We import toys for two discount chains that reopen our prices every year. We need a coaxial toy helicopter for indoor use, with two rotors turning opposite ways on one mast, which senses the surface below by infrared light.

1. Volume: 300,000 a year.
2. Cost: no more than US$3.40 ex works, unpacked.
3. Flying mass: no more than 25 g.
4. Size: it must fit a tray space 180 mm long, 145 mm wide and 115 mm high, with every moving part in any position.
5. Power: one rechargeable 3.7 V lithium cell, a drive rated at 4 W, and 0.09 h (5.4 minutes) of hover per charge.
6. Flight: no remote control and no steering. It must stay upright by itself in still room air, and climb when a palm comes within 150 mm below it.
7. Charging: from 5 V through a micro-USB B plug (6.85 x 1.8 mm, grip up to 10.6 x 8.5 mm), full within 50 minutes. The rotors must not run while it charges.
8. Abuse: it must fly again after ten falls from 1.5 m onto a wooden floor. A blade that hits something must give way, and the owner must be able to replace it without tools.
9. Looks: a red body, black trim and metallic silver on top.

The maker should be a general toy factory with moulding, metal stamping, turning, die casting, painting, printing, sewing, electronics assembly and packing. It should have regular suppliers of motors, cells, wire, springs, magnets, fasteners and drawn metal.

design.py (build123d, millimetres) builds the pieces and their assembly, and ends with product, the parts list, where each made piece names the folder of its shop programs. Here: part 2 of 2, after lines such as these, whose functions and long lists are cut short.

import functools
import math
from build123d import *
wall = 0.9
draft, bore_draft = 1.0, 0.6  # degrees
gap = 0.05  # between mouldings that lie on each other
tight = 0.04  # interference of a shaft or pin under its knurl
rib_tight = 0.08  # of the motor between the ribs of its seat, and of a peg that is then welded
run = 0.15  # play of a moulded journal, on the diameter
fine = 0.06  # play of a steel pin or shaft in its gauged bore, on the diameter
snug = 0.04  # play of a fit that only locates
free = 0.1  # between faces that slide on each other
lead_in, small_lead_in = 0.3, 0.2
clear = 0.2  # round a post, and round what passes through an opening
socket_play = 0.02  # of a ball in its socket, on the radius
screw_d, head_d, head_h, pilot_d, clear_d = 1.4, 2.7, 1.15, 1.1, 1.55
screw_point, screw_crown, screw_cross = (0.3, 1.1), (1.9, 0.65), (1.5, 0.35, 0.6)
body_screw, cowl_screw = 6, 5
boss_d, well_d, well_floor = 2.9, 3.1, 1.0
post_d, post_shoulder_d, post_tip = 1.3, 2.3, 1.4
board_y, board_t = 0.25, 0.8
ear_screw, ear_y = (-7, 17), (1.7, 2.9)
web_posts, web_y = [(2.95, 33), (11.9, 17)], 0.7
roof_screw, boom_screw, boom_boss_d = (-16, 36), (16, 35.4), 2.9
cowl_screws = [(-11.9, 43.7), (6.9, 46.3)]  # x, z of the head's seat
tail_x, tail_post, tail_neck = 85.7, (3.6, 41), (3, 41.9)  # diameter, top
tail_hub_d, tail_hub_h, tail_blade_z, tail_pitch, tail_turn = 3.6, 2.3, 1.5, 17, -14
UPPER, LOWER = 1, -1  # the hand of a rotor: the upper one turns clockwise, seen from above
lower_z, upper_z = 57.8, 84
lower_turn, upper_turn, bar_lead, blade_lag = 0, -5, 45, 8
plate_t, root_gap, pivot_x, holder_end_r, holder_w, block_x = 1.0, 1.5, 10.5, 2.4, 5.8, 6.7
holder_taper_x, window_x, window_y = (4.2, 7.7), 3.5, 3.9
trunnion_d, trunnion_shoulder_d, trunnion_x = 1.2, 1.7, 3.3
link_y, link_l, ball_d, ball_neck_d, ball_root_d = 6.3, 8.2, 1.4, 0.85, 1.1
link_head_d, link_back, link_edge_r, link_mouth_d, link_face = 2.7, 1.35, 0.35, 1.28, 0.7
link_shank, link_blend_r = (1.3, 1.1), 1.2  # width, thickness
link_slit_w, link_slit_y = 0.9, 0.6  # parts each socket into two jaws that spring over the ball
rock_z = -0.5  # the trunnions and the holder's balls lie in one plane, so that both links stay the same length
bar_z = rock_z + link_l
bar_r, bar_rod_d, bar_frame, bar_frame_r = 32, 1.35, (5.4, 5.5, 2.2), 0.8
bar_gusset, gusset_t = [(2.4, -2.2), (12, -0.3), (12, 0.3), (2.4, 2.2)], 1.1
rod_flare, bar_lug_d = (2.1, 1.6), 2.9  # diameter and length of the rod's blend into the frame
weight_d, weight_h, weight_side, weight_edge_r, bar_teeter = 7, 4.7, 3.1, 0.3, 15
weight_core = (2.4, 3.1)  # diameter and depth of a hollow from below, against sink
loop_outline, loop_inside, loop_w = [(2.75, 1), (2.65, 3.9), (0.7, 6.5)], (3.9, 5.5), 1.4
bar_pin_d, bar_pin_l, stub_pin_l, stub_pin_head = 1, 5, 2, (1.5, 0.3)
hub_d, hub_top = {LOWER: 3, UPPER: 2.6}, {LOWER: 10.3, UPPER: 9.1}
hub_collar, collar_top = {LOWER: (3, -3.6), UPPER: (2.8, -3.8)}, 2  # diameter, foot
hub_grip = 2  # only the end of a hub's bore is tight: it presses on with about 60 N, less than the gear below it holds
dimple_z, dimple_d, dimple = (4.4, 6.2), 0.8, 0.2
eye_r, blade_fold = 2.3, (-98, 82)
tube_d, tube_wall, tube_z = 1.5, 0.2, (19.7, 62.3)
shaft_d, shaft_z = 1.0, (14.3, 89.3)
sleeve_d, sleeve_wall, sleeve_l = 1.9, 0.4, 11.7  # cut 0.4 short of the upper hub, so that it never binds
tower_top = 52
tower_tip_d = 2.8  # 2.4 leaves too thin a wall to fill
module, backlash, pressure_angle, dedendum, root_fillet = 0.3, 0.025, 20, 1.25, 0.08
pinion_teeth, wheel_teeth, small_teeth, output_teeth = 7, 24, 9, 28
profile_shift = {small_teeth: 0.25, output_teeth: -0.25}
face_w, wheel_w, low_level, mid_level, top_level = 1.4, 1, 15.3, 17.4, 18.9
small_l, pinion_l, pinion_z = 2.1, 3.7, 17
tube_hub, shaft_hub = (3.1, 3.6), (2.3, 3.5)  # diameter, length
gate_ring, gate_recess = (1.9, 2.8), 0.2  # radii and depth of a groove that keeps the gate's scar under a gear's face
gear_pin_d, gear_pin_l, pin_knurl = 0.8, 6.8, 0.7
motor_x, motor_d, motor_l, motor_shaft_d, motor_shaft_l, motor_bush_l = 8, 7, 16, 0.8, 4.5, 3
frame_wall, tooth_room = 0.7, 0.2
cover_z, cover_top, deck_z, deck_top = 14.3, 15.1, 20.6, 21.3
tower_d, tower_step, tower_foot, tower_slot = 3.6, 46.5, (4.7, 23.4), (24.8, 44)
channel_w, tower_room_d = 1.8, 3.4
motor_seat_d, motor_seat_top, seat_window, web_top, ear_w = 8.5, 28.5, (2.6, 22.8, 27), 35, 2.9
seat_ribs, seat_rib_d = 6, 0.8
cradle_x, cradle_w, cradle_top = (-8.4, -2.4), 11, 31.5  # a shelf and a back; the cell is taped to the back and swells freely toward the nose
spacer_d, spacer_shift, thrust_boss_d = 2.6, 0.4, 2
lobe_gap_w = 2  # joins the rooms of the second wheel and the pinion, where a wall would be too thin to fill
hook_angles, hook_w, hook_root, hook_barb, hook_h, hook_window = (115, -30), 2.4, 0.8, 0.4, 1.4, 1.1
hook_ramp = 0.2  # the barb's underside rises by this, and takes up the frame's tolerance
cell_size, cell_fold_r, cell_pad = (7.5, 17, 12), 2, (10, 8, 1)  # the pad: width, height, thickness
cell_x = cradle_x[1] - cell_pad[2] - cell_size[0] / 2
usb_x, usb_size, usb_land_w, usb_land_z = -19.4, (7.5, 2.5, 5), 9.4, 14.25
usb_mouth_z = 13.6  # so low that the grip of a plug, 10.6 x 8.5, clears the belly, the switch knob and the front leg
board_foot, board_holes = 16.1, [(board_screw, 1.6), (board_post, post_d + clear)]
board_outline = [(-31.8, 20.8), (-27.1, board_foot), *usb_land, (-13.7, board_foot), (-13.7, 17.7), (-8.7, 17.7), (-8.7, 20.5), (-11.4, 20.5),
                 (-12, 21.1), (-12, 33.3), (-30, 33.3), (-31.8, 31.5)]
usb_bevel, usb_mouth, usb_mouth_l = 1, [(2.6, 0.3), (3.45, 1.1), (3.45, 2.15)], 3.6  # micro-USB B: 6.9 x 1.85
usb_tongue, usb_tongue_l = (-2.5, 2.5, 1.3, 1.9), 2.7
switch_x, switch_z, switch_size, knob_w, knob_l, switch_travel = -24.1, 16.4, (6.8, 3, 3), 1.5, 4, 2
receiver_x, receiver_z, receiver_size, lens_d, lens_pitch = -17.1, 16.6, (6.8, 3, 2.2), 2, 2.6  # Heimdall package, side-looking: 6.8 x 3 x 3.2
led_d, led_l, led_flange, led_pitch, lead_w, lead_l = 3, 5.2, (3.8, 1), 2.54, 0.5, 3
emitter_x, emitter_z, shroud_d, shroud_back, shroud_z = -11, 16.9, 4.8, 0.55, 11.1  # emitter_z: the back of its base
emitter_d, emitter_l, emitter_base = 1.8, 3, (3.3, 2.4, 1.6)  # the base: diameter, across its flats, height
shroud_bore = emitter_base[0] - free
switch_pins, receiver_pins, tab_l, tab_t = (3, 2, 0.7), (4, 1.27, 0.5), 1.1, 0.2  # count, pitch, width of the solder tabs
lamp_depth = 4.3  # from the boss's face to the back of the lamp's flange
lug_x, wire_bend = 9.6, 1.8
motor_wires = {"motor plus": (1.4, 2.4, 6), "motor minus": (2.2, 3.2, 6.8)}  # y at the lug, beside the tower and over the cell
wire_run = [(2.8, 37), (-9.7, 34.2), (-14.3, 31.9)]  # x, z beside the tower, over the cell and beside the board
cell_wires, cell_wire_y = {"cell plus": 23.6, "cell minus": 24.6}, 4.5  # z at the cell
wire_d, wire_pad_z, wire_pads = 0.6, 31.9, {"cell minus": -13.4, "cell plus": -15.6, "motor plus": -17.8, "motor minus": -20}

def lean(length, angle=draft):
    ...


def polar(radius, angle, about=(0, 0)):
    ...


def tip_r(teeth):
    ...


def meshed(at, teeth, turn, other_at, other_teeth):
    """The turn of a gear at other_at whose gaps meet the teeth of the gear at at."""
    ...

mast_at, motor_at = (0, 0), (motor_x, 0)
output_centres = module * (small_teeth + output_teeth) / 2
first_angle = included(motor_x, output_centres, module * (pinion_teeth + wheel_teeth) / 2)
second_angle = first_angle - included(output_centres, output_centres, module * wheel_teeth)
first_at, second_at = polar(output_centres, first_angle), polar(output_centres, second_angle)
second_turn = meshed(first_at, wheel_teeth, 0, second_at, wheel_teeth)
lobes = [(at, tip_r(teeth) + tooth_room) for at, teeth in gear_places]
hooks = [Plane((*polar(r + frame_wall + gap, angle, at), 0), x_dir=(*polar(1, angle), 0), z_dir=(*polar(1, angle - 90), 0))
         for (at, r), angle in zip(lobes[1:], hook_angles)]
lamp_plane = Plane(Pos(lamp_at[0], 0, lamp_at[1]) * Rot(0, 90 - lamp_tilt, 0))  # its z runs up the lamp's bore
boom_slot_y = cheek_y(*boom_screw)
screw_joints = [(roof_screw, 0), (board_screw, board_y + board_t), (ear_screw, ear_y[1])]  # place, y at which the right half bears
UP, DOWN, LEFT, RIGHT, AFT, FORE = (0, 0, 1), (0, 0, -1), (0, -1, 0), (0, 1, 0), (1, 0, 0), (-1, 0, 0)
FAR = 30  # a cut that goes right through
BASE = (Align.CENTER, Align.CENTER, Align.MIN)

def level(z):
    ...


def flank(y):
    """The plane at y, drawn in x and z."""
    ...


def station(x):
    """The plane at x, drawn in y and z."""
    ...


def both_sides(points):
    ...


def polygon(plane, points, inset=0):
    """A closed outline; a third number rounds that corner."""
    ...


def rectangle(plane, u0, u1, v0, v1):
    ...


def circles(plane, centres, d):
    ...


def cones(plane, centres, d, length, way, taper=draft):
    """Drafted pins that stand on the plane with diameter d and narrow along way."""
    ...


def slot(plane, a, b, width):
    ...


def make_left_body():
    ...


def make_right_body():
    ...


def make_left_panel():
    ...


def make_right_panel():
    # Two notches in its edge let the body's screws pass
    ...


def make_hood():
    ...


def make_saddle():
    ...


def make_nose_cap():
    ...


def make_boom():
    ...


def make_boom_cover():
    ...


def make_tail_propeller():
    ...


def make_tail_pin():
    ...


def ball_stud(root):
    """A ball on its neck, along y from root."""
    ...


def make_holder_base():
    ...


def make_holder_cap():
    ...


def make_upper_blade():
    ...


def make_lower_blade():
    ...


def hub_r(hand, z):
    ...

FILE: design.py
def hub_cones(hand):
    """Widest at the trunnions, where its mould parts."""
    (collar_d, foot), top = hub_collar[hand], hub_top[hand]
    collar = [(collar_d / 2 - lean(abs(z - rock_z), bore_draft), z) for z in (foot, rock_z, collar_top)]
    shoulder = [(hub_r(hand, collar_top + free), collar_top + free)] if collar_d > hub_d[hand] else []
    profile = [(0, foot), *collar, *shoulder, (hub_r(hand, top), top), (0, top)]
    with BuildPart() as part:
        revolve(polygon(flank(0), profile), Axis.Z)
    return part.part


def hub(hand):
    """The bar's pivot lies along y; the trunnions trail the bar."""
    with BuildPart() as trunnions:
        extrude(circles(station(0), [(0, rock_z)], trunnion_shoulder_d), window_x / 2 - free, dir=AFT, both=True)
        extrude(circles(station(0), [(0, rock_z)], trunnion_d), trunnion_x, dir=AFT, both=True)
        chamfer(trunnions.edges().group_by(Axis.X)[0] + trunnions.edges().group_by(Axis.X)[-1], small_lead_in)
    with BuildPart() as part:
        add(hub_cones(hand))
        add(trunnions.part, rotation=(0, 0, hand * bar_lead))
        extrude(circles(flank(0), [(0, bar_z)], bar_pin_d + fine), hub_d[hand], dir=LEFT, both=True, mode=Mode.SUBTRACT)
    return part.part


def seat_bore(foot, top, d):
    """A hub's bore for a mast of diameter d: a lead-in, a length that locates, and the press seat, whose end is the stop."""
    loose, seat = (d + snug) / 2, (d - tight) / 2
    side = [(loose + small_lead_in, foot), (loose, foot + 2 * small_lead_in), (loose, top - hub_grip - lead_in), (seat, top - hub_grip), (seat, top)]
    return polygon(flank(0), [(0, foot), *side, (0, top)])


@functools.cache
def make_lower_hub():
    with BuildPart() as part:
        add(hub(LOWER))
        revolve(seat_bore(hub_collar[LOWER][1], tube_z[1] - lower_z, tube_d), Axis.Z, mode=Mode.SUBTRACT)
        Cylinder((shaft_d + fine) / 2, FAR, mode=Mode.SUBTRACT)
    return part.part


@functools.cache
def make_upper_hub():
    with BuildPart() as part:
        add(hub(UPPER))
        revolve(seat_bore(hub_collar[UPPER][1], shaft_z[1] - upper_z, shaft_d), Axis.Z, mode=Mode.SUBTRACT)
        for z in dimple_z:
            extrude(circles(flank(dimple - hub_r(UPPER, z)), [(0, z)], dimple_d), 2 * dimple, dir=LEFT, mode=Mode.SUBTRACT)
    return part.part


def bar_window(hand):
    """Length and width of the window round the hub; its ends stop the bar."""
    tilt = math.radians(bar_teeter)
    radius = hub_r(hand, bar_z - bar_frame[2] / 2)
    return (2 * radius + bar_frame[2] * math.sin(tilt)) / math.cos(tilt), 2 * (radius + gap)


def weight_cores():
    return cones(level(-weight_h / 2), [(-bar_r, 0), (bar_r, 0)], *weight_core, UP)


def bar(hand):
    length, width, height = bar_frame
    with BuildPart() as weight:
        with BuildSketch(flank(0)):
            with BuildLine():
                for way in (-1, 1):
                    TangentArc((0, way * weight_h / 2), (weight_d / 2, way * weight_side / 2), tangent=(1, 0))
                Line((weight_d / 2, -weight_side / 2), (weight_d / 2, weight_side / 2))
                Line((0, -weight_h / 2), (0, weight_h / 2))
            make_face()
        revolve(axis=Axis.Z)
        fillet(weight.edges().filter_by(GeomType.CIRCLE).filter_by(lambda e: e.is_closed), weight_edge_r)
    with BuildPart() as part:
        with BuildSketch():
            RectangleRounded(length, width, bar_frame_r)
        extrude(amount=height / 2, both=True)
        extrude(circles(station(0), [(0, 0)], bar_rod_d), bar_r, dir=AFT, both=True)
        extrude(polygon(level(0), both_sides(bar_gusset)), gusset_t / 2, both=True)
        with Locations([Plane((way * length / 2, 0, 0), z_dir=(way, 0, 0)).location for way in (-1, 1)]):
            Cone(rod_flare[0] / 2, gusset_t / 2, rod_flare[1], align=BASE)
        if hand == UPPER:
            extrude(circles(flank(0), [(0, 0)], bar_lug_d), width / 2, dir=LEFT, both=True)
        with PolarLocations(bar_r, 2, start_angle=0):
            add(weight.part)
        with PolarLocations(0, 2, start_angle=hand * bar_lead):
            add(ball_stud(width / 2))
        Box(*bar_window(hand), FAR, mode=Mode.SUBTRACT)
        add(weight_cores(), mode=Mode.SUBTRACT)
        extrude(circles(flank(0), [(0, 0)], bar_pin_d - tight), width, dir=LEFT, both=True, mode=Mode.SUBTRACT)
    return part.part


@functools.cache
def make_lower_bar():
    return bar(LOWER)


def loop_opening():
    half = bar_window(UPPER)[1] / 2
    return polygon(station(0), both_sides([(half, 0), (half, bar_frame[2] / 2), (half - free, loop_inside[0]), (0, loop_inside[1])]))


@functools.cache
def make_upper_bar():
    top = loop_outline[-1][1]
    with BuildPart() as loop:
        extrude(polygon(station(0), both_sides(loop_outline)) - loop_opening(), loop_w, dir=AFT, both=True)
        extrude(polygon(flank(0), both_sides([(loop_w / 2 + lean(top), 0), (loop_w / 2, top)])), FAR, dir=LEFT, both=True, mode=Mode.INTERSECT)
    with BuildPart() as part:
        add(bar(UPPER))
        add(loop.part)
    return part.part


def link_slits():
    with BuildPart() as part:
        for z in (0, link_l):
            extrude(rectangle(flank(link_slit_y), -link_head_d, link_head_d, z - link_slit_w / 2, z + link_slit_w / 2), link_head_d, dir=LEFT)
    return part.part


@functools.cache
def make_link():
    """It stands along z on its lower socket; both sockets open toward -y."""
    socket_r, ends = ball_d / 2 + socket_play, [(0, 0), (0, link_l)]
    mouth_y = -math.sqrt(socket_r ** 2 - link_mouth_d ** 2 / 4)
    mouth = [(0, mouth_y), (link_mouth_d / 2, mouth_y), ((link_mouth_d + lead_in) / 2, -link_face), (0, -link_face)]
    with BuildPart() as socket:
        with BuildSketch():
            Circle(socket_r)
            add(polygon(Plane.XY, mouth))
            split(bisect_by=Plane.YZ)
        revolve(axis=Axis.Y)
    with BuildPart() as part:
        extrude(circles(flank(-link_face), ends, link_head_d), link_face + link_back, dir=RIGHT)
        fillet(part.edges().group_by(Axis.Y)[-1], link_edge_r)
        with BuildSketch(flank(0)) as outline:
            add(circles(Plane.XY, ends, link_head_d - 2 * gap))
            add(rectangle(Plane.XY, -link_shank[0] / 2, link_shank[0] / 2, 0, link_l))
            fillet([v for v in outline.vertices() if abs(abs(v.X) - link_shank[0] / 2) < gap], link_blend_r)
        extrude(amount=link_shank[1] / 2, both=True)
        with Locations((0, 0, 0), (0, 0, link_l)):
            add(socket.part, mode=Mode.SUBTRACT)
        add(link_slits(), mode=Mode.SUBTRACT)
    return part.part


# ---------------------------------------------------------------- drive


def pin(d, length):
    with BuildPart() as part:
        Cylinder(d / 2, length, align=BASE)
        chamfer(part.edges().filter_by(GeomType.CIRCLE), d / 10)
    return part.part


def tube(d, tube_t, length):
    with BuildPart() as part:
        with BuildSketch():
            Circle(d / 2)
            Circle(d / 2 - tube_t, mode=Mode.SUBTRACT)
        extrude(amount=length)
    return part.part


@functools.cache
def make_rotor_tube():
    """Knurled in the gear and in the hub."""
    return tube(tube_d, tube_wall, tube_z[1] - tube_z[0])


@functools.cache
def make_rotor_shaft():
    """Knurled in the gear and in the hub. At 48 HRC it springs back from 130 N mm."""
    return pin(shaft_d, shaft_z[1] - shaft_z[0])


@functools.cache
def make_gear_pin():
    """Knurled in the frame."""
    return pin(gear_pin_d, gear_pin_l)


@functools.cache
def make_lower_bar_pin():
    """Knurled in the bar. Its head stops it 0.25 short of the shaft, which runs through the lower hub."""
    with BuildPart() as part:
        Cylinder(bar_pin_d / 2, stub_pin_l, align=BASE)
        chamfer(part.edges().sort_by(Axis.Z)[0], bar_pin_d / 10)
        extrude(circles(level(stub_pin_l), [(0, 0)], stub_pin_head[0]), stub_pin_head[1])
    return part.part


@functools.cache
def make_upper_bar_pin():
    """Knurled in the bar."""
    return pin(bar_pin_d, bar_pin_l)


@functools.cache
def make_mast_sleeve():
    return tube(sleeve_d, sleeve_wall, sleeve_l)


@functools.cache
def make_shroud():
    """A black cup, drawn over the emitter's leads and base, so that light leaves by its mouth only."""
    depth = emitter_z - shroud_z
    with BuildPart() as part:
        Cylinder(shroud_d / 2, depth + shroud_back, align=BASE)
        Cylinder(shroud_bore / 2, depth, align=BASE, mode=Mode.SUBTRACT)
        with GridLocations(led_pitch, 0, 2, 1):
            Box(lead_w, lead_w, FAR, mode=Mode.SUBTRACT)
    return part.part


@functools.cache
def make_cell_pad():
    """Double-sided foam tape."""
    with BuildPart() as part:
        Box(*cell_pad, align=BASE)
    return part.part


def gear(z, teeth):
    """Involute teeth with rounded roots, the first along +x."""
    pitch_r, shift, alpha = module * teeth / 2, module * profile_shift.get(teeth, 0), math.radians(pressure_angle)
    base_r, root_r, top_r = pitch_r * math.cos(alpha), pitch_r + shift - dedendum * module, tip_r(teeth)
    involute = lambda r: math.tan(math.acos(base_r / r)) - math.acos(base_r / r)
    thickness = math.pi * module / 2 + 2 * shift * math.tan(alpha) - backlash
    half = lambda r: math.degrees(thickness / (2 * pitch_r) + involute(pitch_r) - involute(r))
    radii = [base_r, (base_r + top_r) / 2, top_r]
    with BuildSketch() as tooth:
        with BuildLine():
            for way in (-1, 1):
                ThreePointArc(*[polar(r, way * half(r)) for r in radii])
            Line(polar(top_r, -half(top_r)), polar(top_r, half(top_r)))
            Polyline(polar(base_r, -half(base_r)), (0, 0), polar(base_r, half(base_r)))
        make_face()
    with BuildSketch(level(z)) as sketch:
        Circle(root_r)
        with PolarLocations(0, teeth):
            add(tooth.sketch)
        fillet([v for v in sketch.vertices() if math.hypot(v.X, v.Y) < root_r + root_fillet / 2], root_fillet)
    return sketch.sketch


def gate_groove():
    with BuildPart() as part:
        revolve(rectangle(flank(0), *gate_ring, 0, gate_recess), Axis.Z)
    return part.part


@functools.cache
def make_pinion():
    with BuildPart() as part:
        extrude(gear(0, pinion_teeth), pinion_l, dir=UP)
        Cylinder((motor_shaft_d - tight) / 2, FAR, mode=Mode.SUBTRACT)
    return part.part


@functools.cache
def make_transfer_gear():
    with BuildPart() as part:
        extrude(gear(0, wheel_teeth), wheel_w, dir=UP)
        extrude(gear(wheel_w, small_teeth), small_l, dir=UP)
        add(gate_groove(), mode=Mode.SUBTRACT)
        Cylinder((gear_pin_d + fine) / 2, FAR, mode=Mode.SUBTRACT)
    return part.part


def output_gear(hub_size, bore, floor=0):
    (hub_dia, top), seat = hub_size, (bore - tight) / 2
    with BuildPart() as part:
        extrude(gear(0, output_teeth), face_w, dir=UP)
        Cylinder(hub_dia / 2, top, align=BASE)
        add(gate_groove(), mode=Mode.SUBTRACT)
        revolve(polygon(flank(0), [(0, floor), (seat, floor), (seat, top - lead_in), (seat + free, top), (0, top)]), Axis.Z, mode=Mode.SUBTRACT)
    return part.part


@functools.cache
def make_tube_gear():
    """The tube stands on a floor, whose underside is the thrust face for the shaft's gear."""
    with BuildPart() as part:
        add(output_gear(tube_hub, tube_d, tube_z[0] - top_level))
        Cylinder((shaft_d + run) / 2, FAR, mode=Mode.SUBTRACT)
    return part.part


@functools.cache
def make_shaft_gear():
    return output_gear(shaft_hub, shaft_d)


def spacer_at(angle):
    return polar(output_centres + spacer_shift, angle)


def motor_bore():
    """Ribs centre the can; a drop of glue through the window runs between them and keeps it from turning when warm."""
    with BuildPart() as part:
        with BuildSketch(level(deck_top)):
            with Locations(motor_at):
                Circle((motor_d + free) / 2)
                with PolarLocations((motor_d - rib_tight + seat_rib_d) / 2, seat_ribs):
                    Circle(seat_rib_d / 2, mode=Mode.SUBTRACT)
        extrude(amount=motor_seat_top - deck_top)
    return part.part


def frame_windows():
    """What the side core forms in the gear frame."""
    with BuildPart() as part:
        extrude(slot(level(tower_slot[0]), mast_at, (0, -tower_d), channel_w), tower_slot[1] - tower_slot[0])
        extrude(rectangle(flank(frame_wall - motor_d / 2), motor_x - seat_window[0] / 2, motor_x + seat_window[0] / 2, *seat_window[1:]), 2 * wall, dir=LEFT)
        extrude(circles(flank(web_y + free), web_posts, post_d + clear), 2 * (web_y + free), dir=LEFT)
        extrude(circles(flank(ear_y[1]), [ear_screw], clear_d), ear_y[1] - ear_y[0], dir=LEFT)
    return part.part


@functools.cache
def make_gear_frame():
    (front, rear), end = cradle_x, cradle_w / 2
    ear_foot = ear_screw[1] - ear_w / 2
    with BuildPart() as part:
        for at, r in lobes:
            add(cones(level(deck_top), [at], 2 * (r + frame_wall), deck_top - cover_top, DOWN, bore_draft))
        extrude(rectangle(flank(ear_y[0]), ear_screw[0] - ear_w / 2, -output_centres / 2, ear_foot, deck_z), ear_y[1] - ear_y[0], dir=RIGHT)
        extrude(rectangle(flank(0), motor_x, web_posts[1][0] + ear_w / 2, ear_foot, deck_top), web_y, dir=LEFT, both=True)
        for at, r in lobes:
            add(cones(level(cover_top), [at], 2 * r + gap, deck_z - cover_top, UP, bore_draft), mode=Mode.SUBTRACT)
        extrude(slot(level(cover_top), second_at, motor_at, lobe_gap_w), deck_z - cover_top, taper=bore_draft, mode=Mode.SUBTRACT)
        extrude(circles(level(deck_z), [spacer_at(second_angle)], spacer_d), deck_z - mid_level - wheel_w - free, dir=DOWN)
        extrude(rectangle(level(deck_z), front, rear + wall, -end, end), deck_top - deck_z)
        extrude(circles(level(deck_top), [mast_at], tower_foot[0]), tower_foot[1] - deck_top)
        extrude(rectangle(level(deck_top), rear, rear + wall, -end, end), cradle_top - deck_top, taper=bore_draft)
        extrude(circles(level(deck_z), [motor_at], motor_seat_d), deck_top - deck_z)
        add(cones(level(deck_top), [motor_at], motor_seat_d, motor_seat_top - deck_top, UP, bore_draft))
        add(cones(level(deck_top), [mast_at], tower_d, tower_step - deck_top, UP, bore_draft))
        add(cones(level(tower_step), [mast_at], tower_tip_d + 2 * lean(tower_top - tower_step, bore_draft), tower_top - tower_step, UP, bore_draft))
        extrude(rectangle(level(web_top), 1, motor_x - motor_d / 2 - 2 * free, gap - web_y, web_y - gap), web_top - deck_top, dir=DOWN, taper=-bore_draft)
        add(motor_bore(), mode=Mode.SUBTRACT)
        extrude(circles(level(deck_z), [motor_at], 2 * lobes[3][1] - free), frame_wall + 1, mode=Mode.SUBTRACT)
        extrude(circles(level(deck_z), [mast_at], tower_room_d), top_level + tube_hub[1] + free - deck_z, mode=Mode.SUBTRACT)
        extrude(circles(level(deck_z), [mast_at], tube_d + fine), tower_slot[0] - deck_z, mode=Mode.SUBTRACT)
        extrude(circles(level(tower_slot[1]), [mast_at], tube_d + run), FAR, mode=Mode.SUBTRACT)
        extrude(circles(level(deck_top), [first_at, second_at], gear_pin_d - tight), gear_pin_l / 2, dir=DOWN, mode=Mode.SUBTRACT)
        add(frame_windows(), mode=Mode.SUBTRACT)
    return part.part


def hook_windows():
    with BuildPart() as part:
        for plane in hooks:
            extrude(rectangle(plane, -hook_window, 0, cover_z, deck_top + gap + hook_ramp), hook_w / 2, both=True)
    return part.part


@functools.cache
def make_gear_cover():
    catch, barb = deck_top + gap, hook_barb + gap
    hook = [(0, cover_z), (0, catch), (-barb, catch + hook_ramp), (-barb, catch + hook_ramp + lead_in),
            (free, catch + hook_h), (frame_wall, catch + hook_h), (hook_root, cover_z)]
    with BuildPart() as part:
        for at, r in lobes:
            extrude(circles(level(cover_z), [at], 2 * (r + frame_wall - gap)), cover_top - cover_z)
        chamfer(part.edges().group_by(Axis.Z)[0], lead_in)
        for plane in hooks:
            extrude(rectangle(plane, -hook_window - wall, hook_root, cover_z, cover_top), hook_w / 2 + wall, both=True)
        add(hook_windows(), mode=Mode.SUBTRACT)
        for plane in hooks:
            extrude(polygon(plane, hook), hook_w / 2, both=True)
        extrude(circles(level(cover_top), [spacer_at(first_angle)], spacer_d), mid_level - free - cover_top)
        for at, d in ((mast_at, shaft_hub[0]), (second_at, thrust_boss_d)):
            extrude(circles(level(cover_top), [at], d), low_level - free - cover_top)
        extrude(circles(level(cover_z), [first_at, second_at], gear_pin_d + snug), FAR, mode=Mode.SUBTRACT)
        extrude(circles(level(cover_z), [mast_at], shaft_d + fine), FAR, mode=Mode.SUBTRACT)
    return part.part


# ---------------------------------------------------------------- board and bought parts


@functools.cache
def make_board():
    """It lies flat; in the cabin its x stays and its y points down."""
    with BuildPart() as part:
        extrude(polygon(level(0), [(x, -z) for x, z in board_outline]), board_t)
        for (x, z), d in board_holes:
            extrude(circles(level(0), [(x, -z)], d), board_t, mode=Mode.SUBTRACT)
    return part.part


def make_motor():
    with BuildPart() as part:
        Cylinder(motor_d / 2, motor_l, align=BASE)
        chamfer(part.edges().filter_by(GeomType.CIRCLE), lead_in)
        Cylinder((motor_shaft_d + gap) / 2, motor_bush_l, align=BASE, mode=Mode.SUBTRACT)
    return part.part


def make_motor_shaft():
    with BuildPart() as part:
        extrude(circles(level(-motor_shaft_l), [(0, 0)], motor_shaft_d), motor_shaft_l + motor_bush_l - gap)
    return part.part


def make_cell():
    """A wound pouch: round along its folds, square at its sealed ends."""
    with BuildPart() as part:
        Box(*cell_size, align=BASE)
        fillet(part.edges().filter_by(Axis.Y), cell_fold_r)
    return part.part


def make_led():
    """T-1 lamp with its leads cut short; it shines along +z."""
    with BuildPart() as part:
        Cylinder(led_d / 2, led_l, align=BASE)
        fillet(part.edges().sort_by(Axis.Z)[-1], led_d / 2 - free)
        Cylinder(led_flange[0] / 2, led_flange[1], align=BASE)
        with GridLocations(led_pitch, 0, 2, 1):
            Box(lead_w, lead_w, lead_l, align=(Align.CENTER, Align.CENTER, Align.MAX))
    return part.part


def make_emitter():
    """T-3/4 lamp with its leads cut short; it shines along +z."""
    base_d, flats, base_h = emitter_base
    with BuildPart() as part:
        with BuildSketch():
            Circle(base_d / 2)
            Rectangle(FAR, flats, mode=Mode.INTERSECT)
        extrude(amount=base_h)
        Cylinder(emitter_d / 2, emitter_l, align=BASE)
        fillet(part.edges().sort_by(Axis.Z)[-1], emitter_d / 2 - free)
        with GridLocations(led_pitch, 0, 2, 1):
            Box(lead_w, lead_w, lead_l, align=(Align.CENTER, Align.CENTER, Align.MAX))
    return part.part


def make_usb_socket():
    """Micro-USB B: the mouth takes a plug of 6.85 x 1.8 and looks down."""
    width, height, depth = usb_size
    with BuildPart() as part:
        extrude(polygon(level(0), both_sides([(width / 2 - usb_bevel, 0), (width / 2, usb_bevel), (width / 2, height)])), depth)
        extrude(polygon(level(0), both_sides(usb_mouth)), usb_mouth_l, mode=Mode.SUBTRACT)
        extrude(rectangle(level(usb_mouth_l), *usb_tongue), usb_tongue_l, dir=DOWN)
    return part.part


def solder_tabs(size, pins):
    count, pitch, width = pins
    with BuildPart() as part:
        with Locations((0, size[1] / 2, size[2])):
            with GridLocations(pitch, 0, count, 1):
                Box(width, tab_t, tab_l, align=(Align.CENTER, Align.MAX, Align.MIN))
    return part.part


def make_switch():
    with BuildPart() as part:
        Box(*switch_size, align=BASE)
        add(solder_tabs(switch_size, switch_pins))
        Box(knob_w + switch_travel, knob_w + free, knob_w, align=BASE, mode=Mode.SUBTRACT)
    return part.part


def make_switch_knob():
    with BuildPart() as part:
        extrude(rectangle(level(-knob_l), -knob_w / 2, knob_w / 2, -knob_w / 2, knob_w / 2), knob_l + knob_w - gap)
        chamfer(part.edges().group_by(Axis.Z)[0], small_lead_in)
    return part.part


def make_receiver():
    with BuildPart() as part:
        Box(*receiver_size, align=BASE)
        add(solder_tabs(receiver_size, receiver_pins))
        with GridLocations(lens_pitch, 0, 2, 1):
            Sphere(lens_d / 2)
    return part.part


def make_screw(length):
    """Cross-recessed pan head tapping screw."""
    (point_d, point_l), (crown_d, rim_h), (cross_l, cross_w, cross_depth) = screw_point, screw_crown, screw_cross
    shank = [(0, -length), (point_d / 2, -length), (screw_d / 2, point_l - length), (screw_d / 2, 0)]
    with BuildPart() as part:
        revolve(polygon(flank(0), [*shank, (head_d / 2, 0), (head_d / 2, rim_h), (crown_d / 2, head_h), (0, head_h)]), Axis.Z)
        with Locations((0, 0, head_h)), PolarLocations(0, 2, angular_range=180):
            Box(cross_l, cross_w, 2 * cross_depth, mode=Mode.SUBTRACT)
    return part.part


# ---------------------------------------------------------------- places

lower_head, upper_head = Pos(0, 0, lower_z) * Rot(0, 0, lower_turn), Pos(0, 0, upper_z) * Rot(0, 0, upper_turn)
heads = {"lower": (lower_head, LOWER), "upper": (upper_head, UPPER)}
halves = (Rot(0, 0, 0), Rot(0, 0, 180))
bar_places = {name: head * Pos(0, 0, bar_z) * Rot(0, 0, -hand * bar_lead) for name, (head, hand) in heads.items()}
blade_places = {name: [head * half * Pos(pivot_x, 0, 0) * Rot(0, 0, hand * blade_lag) for half in halves] for name, (head, hand) in heads.items()}
link_places = {name: [head * half * Pos(0, link_y, rock_z) for half in halves] for name, (head, _) in heads.items()}
body_screws = [*screw_joints, (boom_screw, boom_slot_y)]
switch_y = board_y - switch_size[1] / 2

if __name__ == "__main__":
    long_screw, short_screw = make_screw(body_screw), make_screw(cowl_screw)
    assembly = Compound(children=[
        Location() * make_left_body(),  # Left body-1
        Location() * make_right_body(),  # Right body-1
        Location() * make_left_panel(),  # Left panel-1
        Location() * make_right_panel(),  # Right panel-1
        Location() * make_saddle(),  # Cowl saddle-1
        Location() * make_hood(),  # Cowl hood-1
        Location() * make_nose_cap(),  # Nose cap-1
        Location() * make_boom(),  # Boom-1
        Location() * make_boom_cover(),  # Boom cover-1
        Pos(tail_x, 0, tail_neck[1] + gap) * Rot(0, 0, tail_turn) * make_tail_propeller(),  # Tail propeller-1
        Pos(tail_x, 0, tail_neck[1]) * make_tail_pin(),  # Tail pin-1
        *[Pos(x, y + well_floor, z) * Rot(-90, 0, 0) * long_screw for (x, z), y in body_screws],  # Body screw
        *[Pos(x, 0, seat) * short_screw for x, seat in cowl_screws],  # Cowl screw
        Location() * make_gear_frame(),  # Gear frame-1
        Location() * make_gear_cover(),  # Gear cover-1
        *[Pos(*at, deck_top - gear_pin_l - gap) * make_gear_pin() for at in (first_at, second_at)],  # Gear pin
        Pos(*motor_at, deck_top) * make_motor(),  # Motor-1
        Pos(*motor_at, deck_top) * make_motor_shaft(),  # Motor shaft-1
        Pos(*motor_at, pinion_z) * Rot(0, 0, meshed(first_at, wheel_teeth, 0, motor_at, pinion_teeth)) * make_pinion(),  # Pinion-1
        Pos(*first_at, mid_level) * make_transfer_gear(),  # Transfer gear-1
        Pos(*second_at, mid_level + wheel_w) * Rot(0, 0, second_turn) * Rot(180, 0, 0) * make_transfer_gear(),  # Transfer gear-2
        Pos(0, 0, top_level) * Rot(0, 0, meshed(first_at, small_teeth, 0, mast_at, output_teeth)) * make_tube_gear(),  # Tube gear-1
        Pos(0, 0, low_level) * Rot(0, 0, meshed(second_at, small_teeth, second_turn, mast_at, output_teeth)) * make_shaft_gear(),  # Shaft gear-1
        Pos(0, 0, tube_z[0]) * make_rotor_tube(),  # Rotor tube-1
        Pos(0, 0, shaft_z[0]) * make_rotor_shaft(),  # Rotor shaft-1
        Pos(0, 0, lower_z + hub_top[LOWER] + gap) * make_mast_sleeve(),  # Mast sleeve-1
        bar_places["lower"] * Pos(0, 0, -bar_z) * make_lower_hub(),  # Lower hub-1
        bar_places["upper"] * Pos(0, 0, -bar_z) * make_upper_hub(),  # Upper hub-1
        *[head * make_holder_base() for head, _ in heads.values()],  # Holder base
        *[head * make_holder_cap() for head, _ in heads.values()],  # Holder cap
        *[place * make_lower_blade() for place in blade_places["lower"]],  # Lower blade
        *[place * make_upper_blade() for place in blade_places["upper"]],  # Upper blade
        bar_places["lower"] * make_lower_bar(),  # Lower bar-1
        bar_places["upper"] * make_upper_bar(),  # Upper bar-1
        *[bar_places["lower"] * half * Rot(-90, 0, 0) * Pos(0, 0, bar_frame[1] / 2 - stub_pin_l) * make_lower_bar_pin() for half in halves],  # Lower bar pin
        bar_places["upper"] * Rot(-90, 0, 0) * Pos(0, 0, -bar_pin_l / 2) * make_upper_bar_pin(),  # Upper bar pin-1
        *[place * make_link() for name in heads for place in link_places[name]],  # Link
        station(cradle_x[1] - cell_pad[2]).location * Pos(0, deck_top + cell_size[2] / 2) * make_cell_pad(),  # Cell pad-1
        Pos(cell_x, 0, deck_top) * make_cell(),  # Cell-1
        Pos(0, board_y, 0) * Rot(-90, 0, 0) * make_board(),  # Board-1

        Pos(usb_x, board_y + board_t, usb_mouth_z) * make_usb_socket(),  # Charging socket-1
        Pos(switch_x, switch_y, switch_z) * make_switch(),  # Switch-1
        Pos(switch_x + switch_travel / 2, switch_y, switch_z) * make_switch_knob(),  # Switch knob-1
        Pos(receiver_x, board_y - receiver_size[1] / 2, receiver_z) * make_receiver(),  # Infrared receiver-1
        Pos(emitter_x, 0, emitter_z) * Rot(180, 0, 0) * make_emitter(),  # Infrared LED-1
        Pos(emitter_x, 0, shroud_z) * make_shroud(),  # Emitter shroud-1
        lamp_plane.location * Pos(0, 0, lamp_depth) * Rot(180, 0, 0) * make_led(),  # Nose LED-1
    ])

    red, black, silver, grey = "#e3201b plastic", "#161616 plastic", "#c4c6c8 paint", "#6a6a6c plastic"
    stainless = ("stainless steel 304", "stainless steel")
    made = {
        "Left body": ("PP", red), "Right body": ("PP", red), "Left panel": ("ABS", black), "Right panel": ("ABS", black),
        "Cowl saddle": ("ABS", silver), "Cowl hood": ("ABS", silver), "Nose cap": ("ABS", black),
        "Boom": ("PP", red), "Boom cover": ("PP", red), "Tail propeller": ("PP", black), "Tail pin": ("acetal (POM)", red),
        "Gear frame": ("PA6", black), "Gear cover": ("acetal (POM)", black),
        "Transfer gear": ("PA6", "white plastic"),
        "Tube gear": ("acetal (POM)", "white plastic"), "Shaft gear": ("PA6", "white plastic"),
        "Rotor tube": stainless, "Rotor shaft": ("stainless steel 420", "stainless steel"), "Mast sleeve": ("aluminium 6061-T6", "aluminium"),
        "Lower hub": ("PA6", black), "Upper hub": ("PA6", black), "Holder base": ("PA6", black), "Holder cap": ("PA6", black),
        "Lower blade": ("PP", grey), "Upper blade": ("PP", grey), "Lower bar": ("PA6", black), "Upper bar": ("PA6", black), "Link": ("PA6", black),
        "Emitter shroud": ("silicone", "black rubber"), "Cell pad": ("foam", "white plastic"), "Board": ("FR4", "#1f7a3a plastic"),
        "Gear pin": stainless, "Lower bar pin": stainless, "Upper bar pin": stainless,
    }
    staked = ("Holder cap", "Tail pin")
    motor, switch = "coreless DC motor 7 x 16 mm, 3.7 V 1.1 A, 63000 rpm free, 0.8 mm shaft", "slide switch SPDT, 4 mm side knob, 6 V 0.3 A"
    bought = {
        "Body screw": {"bought": f"TAPPING {screw_d}x{body_screw}", "finish": "blackened steel"},
        "Cowl screw": {"bought": f"TAPPING {screw_d}x{cowl_screw}", "finish": "blackened steel"},
        "Motor": {"bought": motor, "finish": "nickel", "grams": 2.7},
        "Motor shaft": {"bought": motor, "finish": "steel", "grams": 0.03},
        "Pinion": {"bought": "motor pinion, module 0.3, 7 teeth, for a 0.8 mm shaft", "material": "acetal (POM)", "finish": "white plastic", "grams": 0.013},
        "Cell": {"bought": "lithium polymer pouch cell 751217, 3.7 V 85 mAh, 20 C discharge, 2 C charge, two leads, with a protection circuit that reads its own thermistor", "finish": "aluminium", "grams": 2.2},
        "Charging socket": {"bought": "micro-USB B socket, surface mount, 5 V", "finish": "nickel", "grams": 0.2},
        "Switch": {"bought": switch, "finish": "nickel", "grams": 0.15},
        "Switch knob": {"bought": switch, "finish": "black plastic", "grams": 0.02},
        "Infrared receiver": {"bought": "infrared receiver module TSOP75338TR, 38 kHz, 2.5 to 5.5 V, side-looking, surface mount", "finish": "black plastic", "grams": 0.1},
        "Infrared LED": {"bought": "infrared LED 1.8 mm, 940 nm, 30 degree beam, 4 mW/sr at 20 mA, 1.3 V 0.07 W", "finish": "clear", "grams": 0.05},
        "Nose LED": {"bought": "red LED 3 mm, 2 V 0.04 W", "finish": "#9a5a5e plastic", "grams": 0.08},
    }

    def point(place, *at):
        return [round(v, 6) for v in (place * Pos(*at)).position]

    def way(place, *along):
        return [round(b - a, 6) for a, b in zip(place.position, (place * Pos(*along)).position)]

    def hinge(name, on, at, axis, **more):
        return {"name": name, "type": "hinge", "on": on, "moves": name, "at": list(at), "axis": list(axis), **more}

    def put(copies, side=None, travel=0, **more):
        return {"put": [copies] if isinstance(copies, str) else copies, **({"from": list(side), "travel": travel} if side else {}), **more}

    bodies = {
        "fuselage": ["Left body-1"],
        "motor": ["Motor shaft-1", "Pinion-1"], "first gear": ["Transfer gear-1"], "second gear": ["Transfer gear-2"],
        "lower rotor": ["Rotor tube-1", "Tube gear-1", "Lower hub-1"],
        # The sleeve is captive between the hubs but turns freely on the shaft
        "upper rotor": ["Rotor shaft-1", "Shaft gear-1", "Upper hub-1", "Mast sleeve-1"],
        "tail propeller": ["Tail propeller-1"], "switch": ["Switch knob-1"],
    }
    joints = [
        hinge("lower rotor", "fuselage", (0, 0, lower_z), UP), hinge("upper rotor", "fuselage", (0, 0, upper_z), UP),
        hinge("motor", "fuselage", (*motor_at, deck_top), UP),
        hinge("first gear", "fuselage", (*first_at, mid_level), UP), hinge("second gear", "fuselage", (*second_at, mid_level), UP),
        hinge("tail propeller", "fuselage", (tail_x, 0, tail_neck[1]), UP),
        {"name": "switch", "type": "slide", "on": "fuselage", "moves": "switch", "at": [switch_x, switch_y, switch_z], "axis": FORE,
         "range": [0, switch_travel], "holds_by": ["Switch-1", "Switch knob-1"]},
    ]
    joins = [
        ["Left panel-1", "Left body-1", "snap"], ["Right panel-1", "Right body-1", "snap"],
        ["Boom cover-1", "Boom-1", "weld"], ["Tail pin-1", "Boom-1", "stake"],
        ["Boom-1", "Left body-1", "press"], ["Boom-1", "Right body-1", "press"],
        ["Cell pad-1", "Gear frame-1", "glue"], ["Cell-1", "Cell pad-1", "glue"],
        ["Gear pin-1", "Gear frame-1", "press"], ["Gear pin-2", "Gear frame-1", "press"], ["Gear cover-1", "Gear frame-1", "snap"],
        ["Motor-1", "Gear frame-1", "press"], ["Motor-1", "Gear frame-1", "glue"], ["Pinion-1", "Motor shaft-1", "press"],
        ["Tube gear-1", "Rotor tube-1", "press"], ["Lower hub-1", "Rotor tube-1", "press"],
        ["Shaft gear-1", "Rotor shaft-1", "press"], ["Upper hub-1", "Rotor shaft-1", "press"],
        ["Emitter shroud-1", "Infrared LED-1", "press"], ["Nose cap-1", "Nose LED-1", "press"],
        *[[part, "Board-1", "solder"] for part in ("Charging socket-1", "Switch-1", "Infrared receiver-1", "Infrared LED-1", "Nose LED-1")],
    ]
    loops, stops, rotor_steps, bar_steps = [], [], {}, {}
    for k, (name, (head, hand)) in enumerate(heads.items(), 1):
        title, bar_place = name.title(), bar_places[name]
        hub_copy, bar_copy, base, cap = f"{title} hub-1", f"{title} bar-1", f"Holder base-{k}", f"Holder cap-{k}"
        pins = ["Lower bar pin-1", "Lower bar pin-2"] if name == "lower" else ["Upper bar pin-1"]
        bodies |= {f"{name} holder": [base, cap], f"{name} bar": [bar_copy, *pins]}
        joins += [[cap, base, "stake"], *[[pin, bar_copy, "press"] for pin in pins]]
        # The holder has no range of its own: the links rock it 10.5 degrees each way as the bar goes from stop to stop
        joints += [hinge(f"{name} bar", f"{name} rotor", point(bar_place, 0, 0, 0), way(bar_place, *RIGHT), range=[-bar_teeter, bar_teeter], holds_by="load"),
                   hinge(f"{name} holder", f"{name} rotor", point(head, 0, 0, rock_z), way(head, *AFT), holds_by="load")]
        stops += [{"joint": f"{name} bar", "at": end, "between": [bar_copy, hub_copy]} for end in (-bar_teeter, bar_teeter)]
        rotor_steps[name] = [put(hub_copy), put(base, DOWN, 6), put([f"{title} blade-1", f"{title} blade-2"], UP, 18), put(cap, UP, 16)]
        bar_steps[name] = [put(bar_copy, UP, 8), *[put(pin, way(bar_place * half, *RIGHT), 6) for pin, half in zip(pins, halves)]]
        for n, (blade_place, link_place) in enumerate(zip(blade_places[name], link_places[name]), 1):
            blade_body, link_body, link_copy = f"{name} blade {n}", f"{name} link {n}", f"Link-{2 * k - 2 + n}"
            bodies |= {blade_body: [f"{title} blade-{n}"], link_body: [link_copy]}
            # A link snaps on its two balls; it could lean 18 degrees on them, and the bar's stops keep it within 11
            joints += [hinge(blade_body, f"{name} holder", point(blade_place, 0, 0, 0), (0, 0, hand), range=list(blade_fold), holds_by="load"),
                       {"name": link_body, "type": "ball", "on": f"{name} holder", "moves": link_body, "at": point(link_place, 0, 0, 0), "axis": UP}]
            loops.append({"type": "ball", "between": [link_body, f"{name} bar"], "at": point(link_place, 0, 0, link_l), "axis": UP})
            bar_steps[name].append(put(link_copy, way(link_place, *RIGHT), 4))

    def wire(name, *points):
        """It is soldered into its hole in the board from the right, while that side of the cabin is open."""
        pad = (wire_pads[name], board_y + board_t, wire_pad_z), LEFT
        return {"d": wire_d, "finish": "red plastic" if "plus" in name else "black plastic",
                "through": [["fuselage", list(at), list(along)] for at, along in (*points, pad)]}

    def cell_wire(name):
        rise = cell_wire_y - board_y - board_t
        return wire(name, ((cell_x - cell_size[0] / 2, cell_wire_y, cell_wires[name]), FORE), ((wire_pads[name], cell_wire_y, wire_pad_z - rise), UP))

    def motor_wire(name):
        """Out of the end cap, past the tower and over the cell."""
        (lug_y, tower_y, cell_y), top = motor_wires[name], deck_top + motor_l
        return wire(name, ((lug_x, lug_y, top), UP), ((lug_x - wire_bend, lug_y, top + wire_bend), FORE),
                    *[((x, y, z), FORE) for (x, z), y in zip(wire_run, (tower_y, cell_y, cell_y))])

    product = {
        "name": "Coaxial infrared-sensing toy helicopter",
        "yearly": 300000,
        "pieces": {name: {"folder": name.lower().replace(" ", "_"), "material": material, "finish": finish, **({"set": True} if name in staked else {})}
                   for name, (material, finish) in made.items()} | bought,
        "bodies": bodies, "joins": joins, "joints": joints, "loops": loops, "stops": stops,
        "couples": [
            {"follows": "first gear", "drive": "lower rotor", "ratio": -output_teeth / small_teeth, "between": ["Transfer gear-1", "Tube gear-1"]},
            {"follows": "motor", "drive": "first gear", "ratio": -wheel_teeth / pinion_teeth, "between": ["Pinion-1", "Transfer gear-1"]},
            {"follows": "second gear", "drive": "first gear", "ratio": -1, "between": ["Transfer gear-2", "Transfer gear-1"]},
            {"follows": "upper rotor", "drive": "second gear", "ratio": -small_teeth / output_teeth, "between": ["Shaft gear-1", "Transfer gear-2"]},
        ],
        # The motor has 1.1 ohm and 0.56 mN m / A. At full duty a 3.7 V cell of 0.27 ohm drives 1 A through it, at 38,000 rpm; after 10.67 : 1
        # at 80% the two rotors share 4.1 mN m at 3,560 rpm and lift 0.28 N, 1.25 times the weight (1.5 times from a full cell). The toy hovers at 3,190 rpm.
        # The peak is that of the board's current limit, 1.6 A. One motor turns both rotors; it is listed at the lower one
        "drives": [{"joint": "lower rotor", "by": ["Motor-1", "Motor shaft-1"], "rated": 0.0041, "peak": 0.007, "speed": 21000}],
        "balances": True,
        # BAT, 3.7 V from the cell, which gives 1.7 A: two wires to BT1.
        # Motor, 1.1 A: two wires to J3, from BAT through a MOSFET with a flyback diode and a shunt, by which the controller holds it to 1.6 A
        # and cuts it in a stall. There is no brake or encoder.
        # VCC, 3.7 V behind the slide switch's ON contact, 15 mA: controller, receiver, emitter and nose lamp, all on the board. The MOSFET's gate
        # is driven from it, so switching off stops the motor.
        # CHG, 147 mA (1.7 C) from the socket's 5 V, reaches the cell through the OFF contact only; a green lamp shows that it is full.
        # The motor doesn't start while a plug is live.
        "cables": [*map(cell_wire, cell_wires), *map(motor_wire, motor_wires)],
        "order": [
            {"group": "tube", "steps": [put("Rotor tube-1"), put("Tube gear-1", DOWN, 5)]},
            {"group": "shaft", "steps": [put("Rotor shaft-1"), put("Shaft gear-1", DOWN, 6)]},
            {"group": "motor", "steps": [put(["Motor-1", "Motor shaft-1"]), put("Pinion-1", DOWN, 6)]},
            {"group": "drive", "steps": [
                put("Gear frame-1"), put(["Gear pin-1", "Gear pin-2"], DOWN, 8), put("@tube", DOWN, 50),
                put("Transfer gear-1", DOWN, 8), put("Transfer gear-2", DOWN, 8),
                put("@shaft", DOWN, 78), put("Gear cover-1", DOWN, 10), put("@motor", UP, 38), put("Cell pad-1", FORE, 8), put("Cell-1", FORE, 10)]},
            {"group": "emitter", "steps": [put("Infrared LED-1"), put("Emitter shroud-1", UP, 10)]},
            {"group": "board", "steps": [
                put("Board-1"), put("Charging socket-1", RIGHT, 5), put(["Switch-1", "Switch knob-1"], LEFT, 5), put("Infrared receiver-1", LEFT, 5),
                put("@emitter", LEFT, 6), put("Nose LED-1", LEFT, 5), put("Nose cap-1", -lamp_plane.z_dir, 14)]},
            {"group": "tail", "steps": [put("Boom-1"), put("Tail propeller-1", UP, 5), put("Tail pin-1", UP, 14), put("Boom cover-1", DOWN, 5)]},
            {"group": "lower head", "steps": [*rotor_steps["lower"], *bar_steps["lower"]]},
            {"group": "upper head", "steps": rotor_steps["upper"]},
            # The four wires are soldered once drive and board sit on their posts
            put("Left body-1"), put("@drive", RIGHT, 20), put("@board", RIGHT, 20), put("@tail", RIGHT, 12), put("Right body-1", RIGHT, 16),
            put([f"Body screw-{n}" for n in (1, 2, 3, 4)], RIGHT, 18), put("Left panel-1", LEFT, 8), put("Right panel-1", RIGHT, 8),
            put("Cowl saddle-1", UP, 58), put("Cowl hood-1", UP, 66), put(["Cowl screw-1", "Cowl screw-2"], UP, 10),
            # The shaft's foot and the gear cover stand on the anvil; the ram bears on each hub's top, so the upper bar with its loop comes last
            put("@lower head", UP, 38), put("Mast sleeve-1", UP, 24), put("@upper head", UP, 12), *bar_steps["upper"],
        ],
        "show": [
            {"move": {"switch": switch_travel}, "seconds": 0.5},
            {"move": {"lower rotor": 360, "tail propeller": 180}, "seconds": 1.5},
            {"move": {"lower rotor": 1080, "tail propeller": 720, "lower bar": bar_teeter, "upper bar": -bar_teeter}, "seconds": 1.5, "steady": True},
            {"move": {"lower rotor": 1800, "tail propeller": 1260, "lower bar": -bar_teeter, "upper bar": bar_teeter}, "seconds": 1.5, "steady": True},
            {"move": {"lower rotor": 2160, "tail propeller": 1440, "lower bar": 0, "upper bar": 0}, "seconds": 1.2},
        ],
        "spec": {"grams": 22, "volts": 3.7, "watts": 4, "run_hours": 0.09},
    }
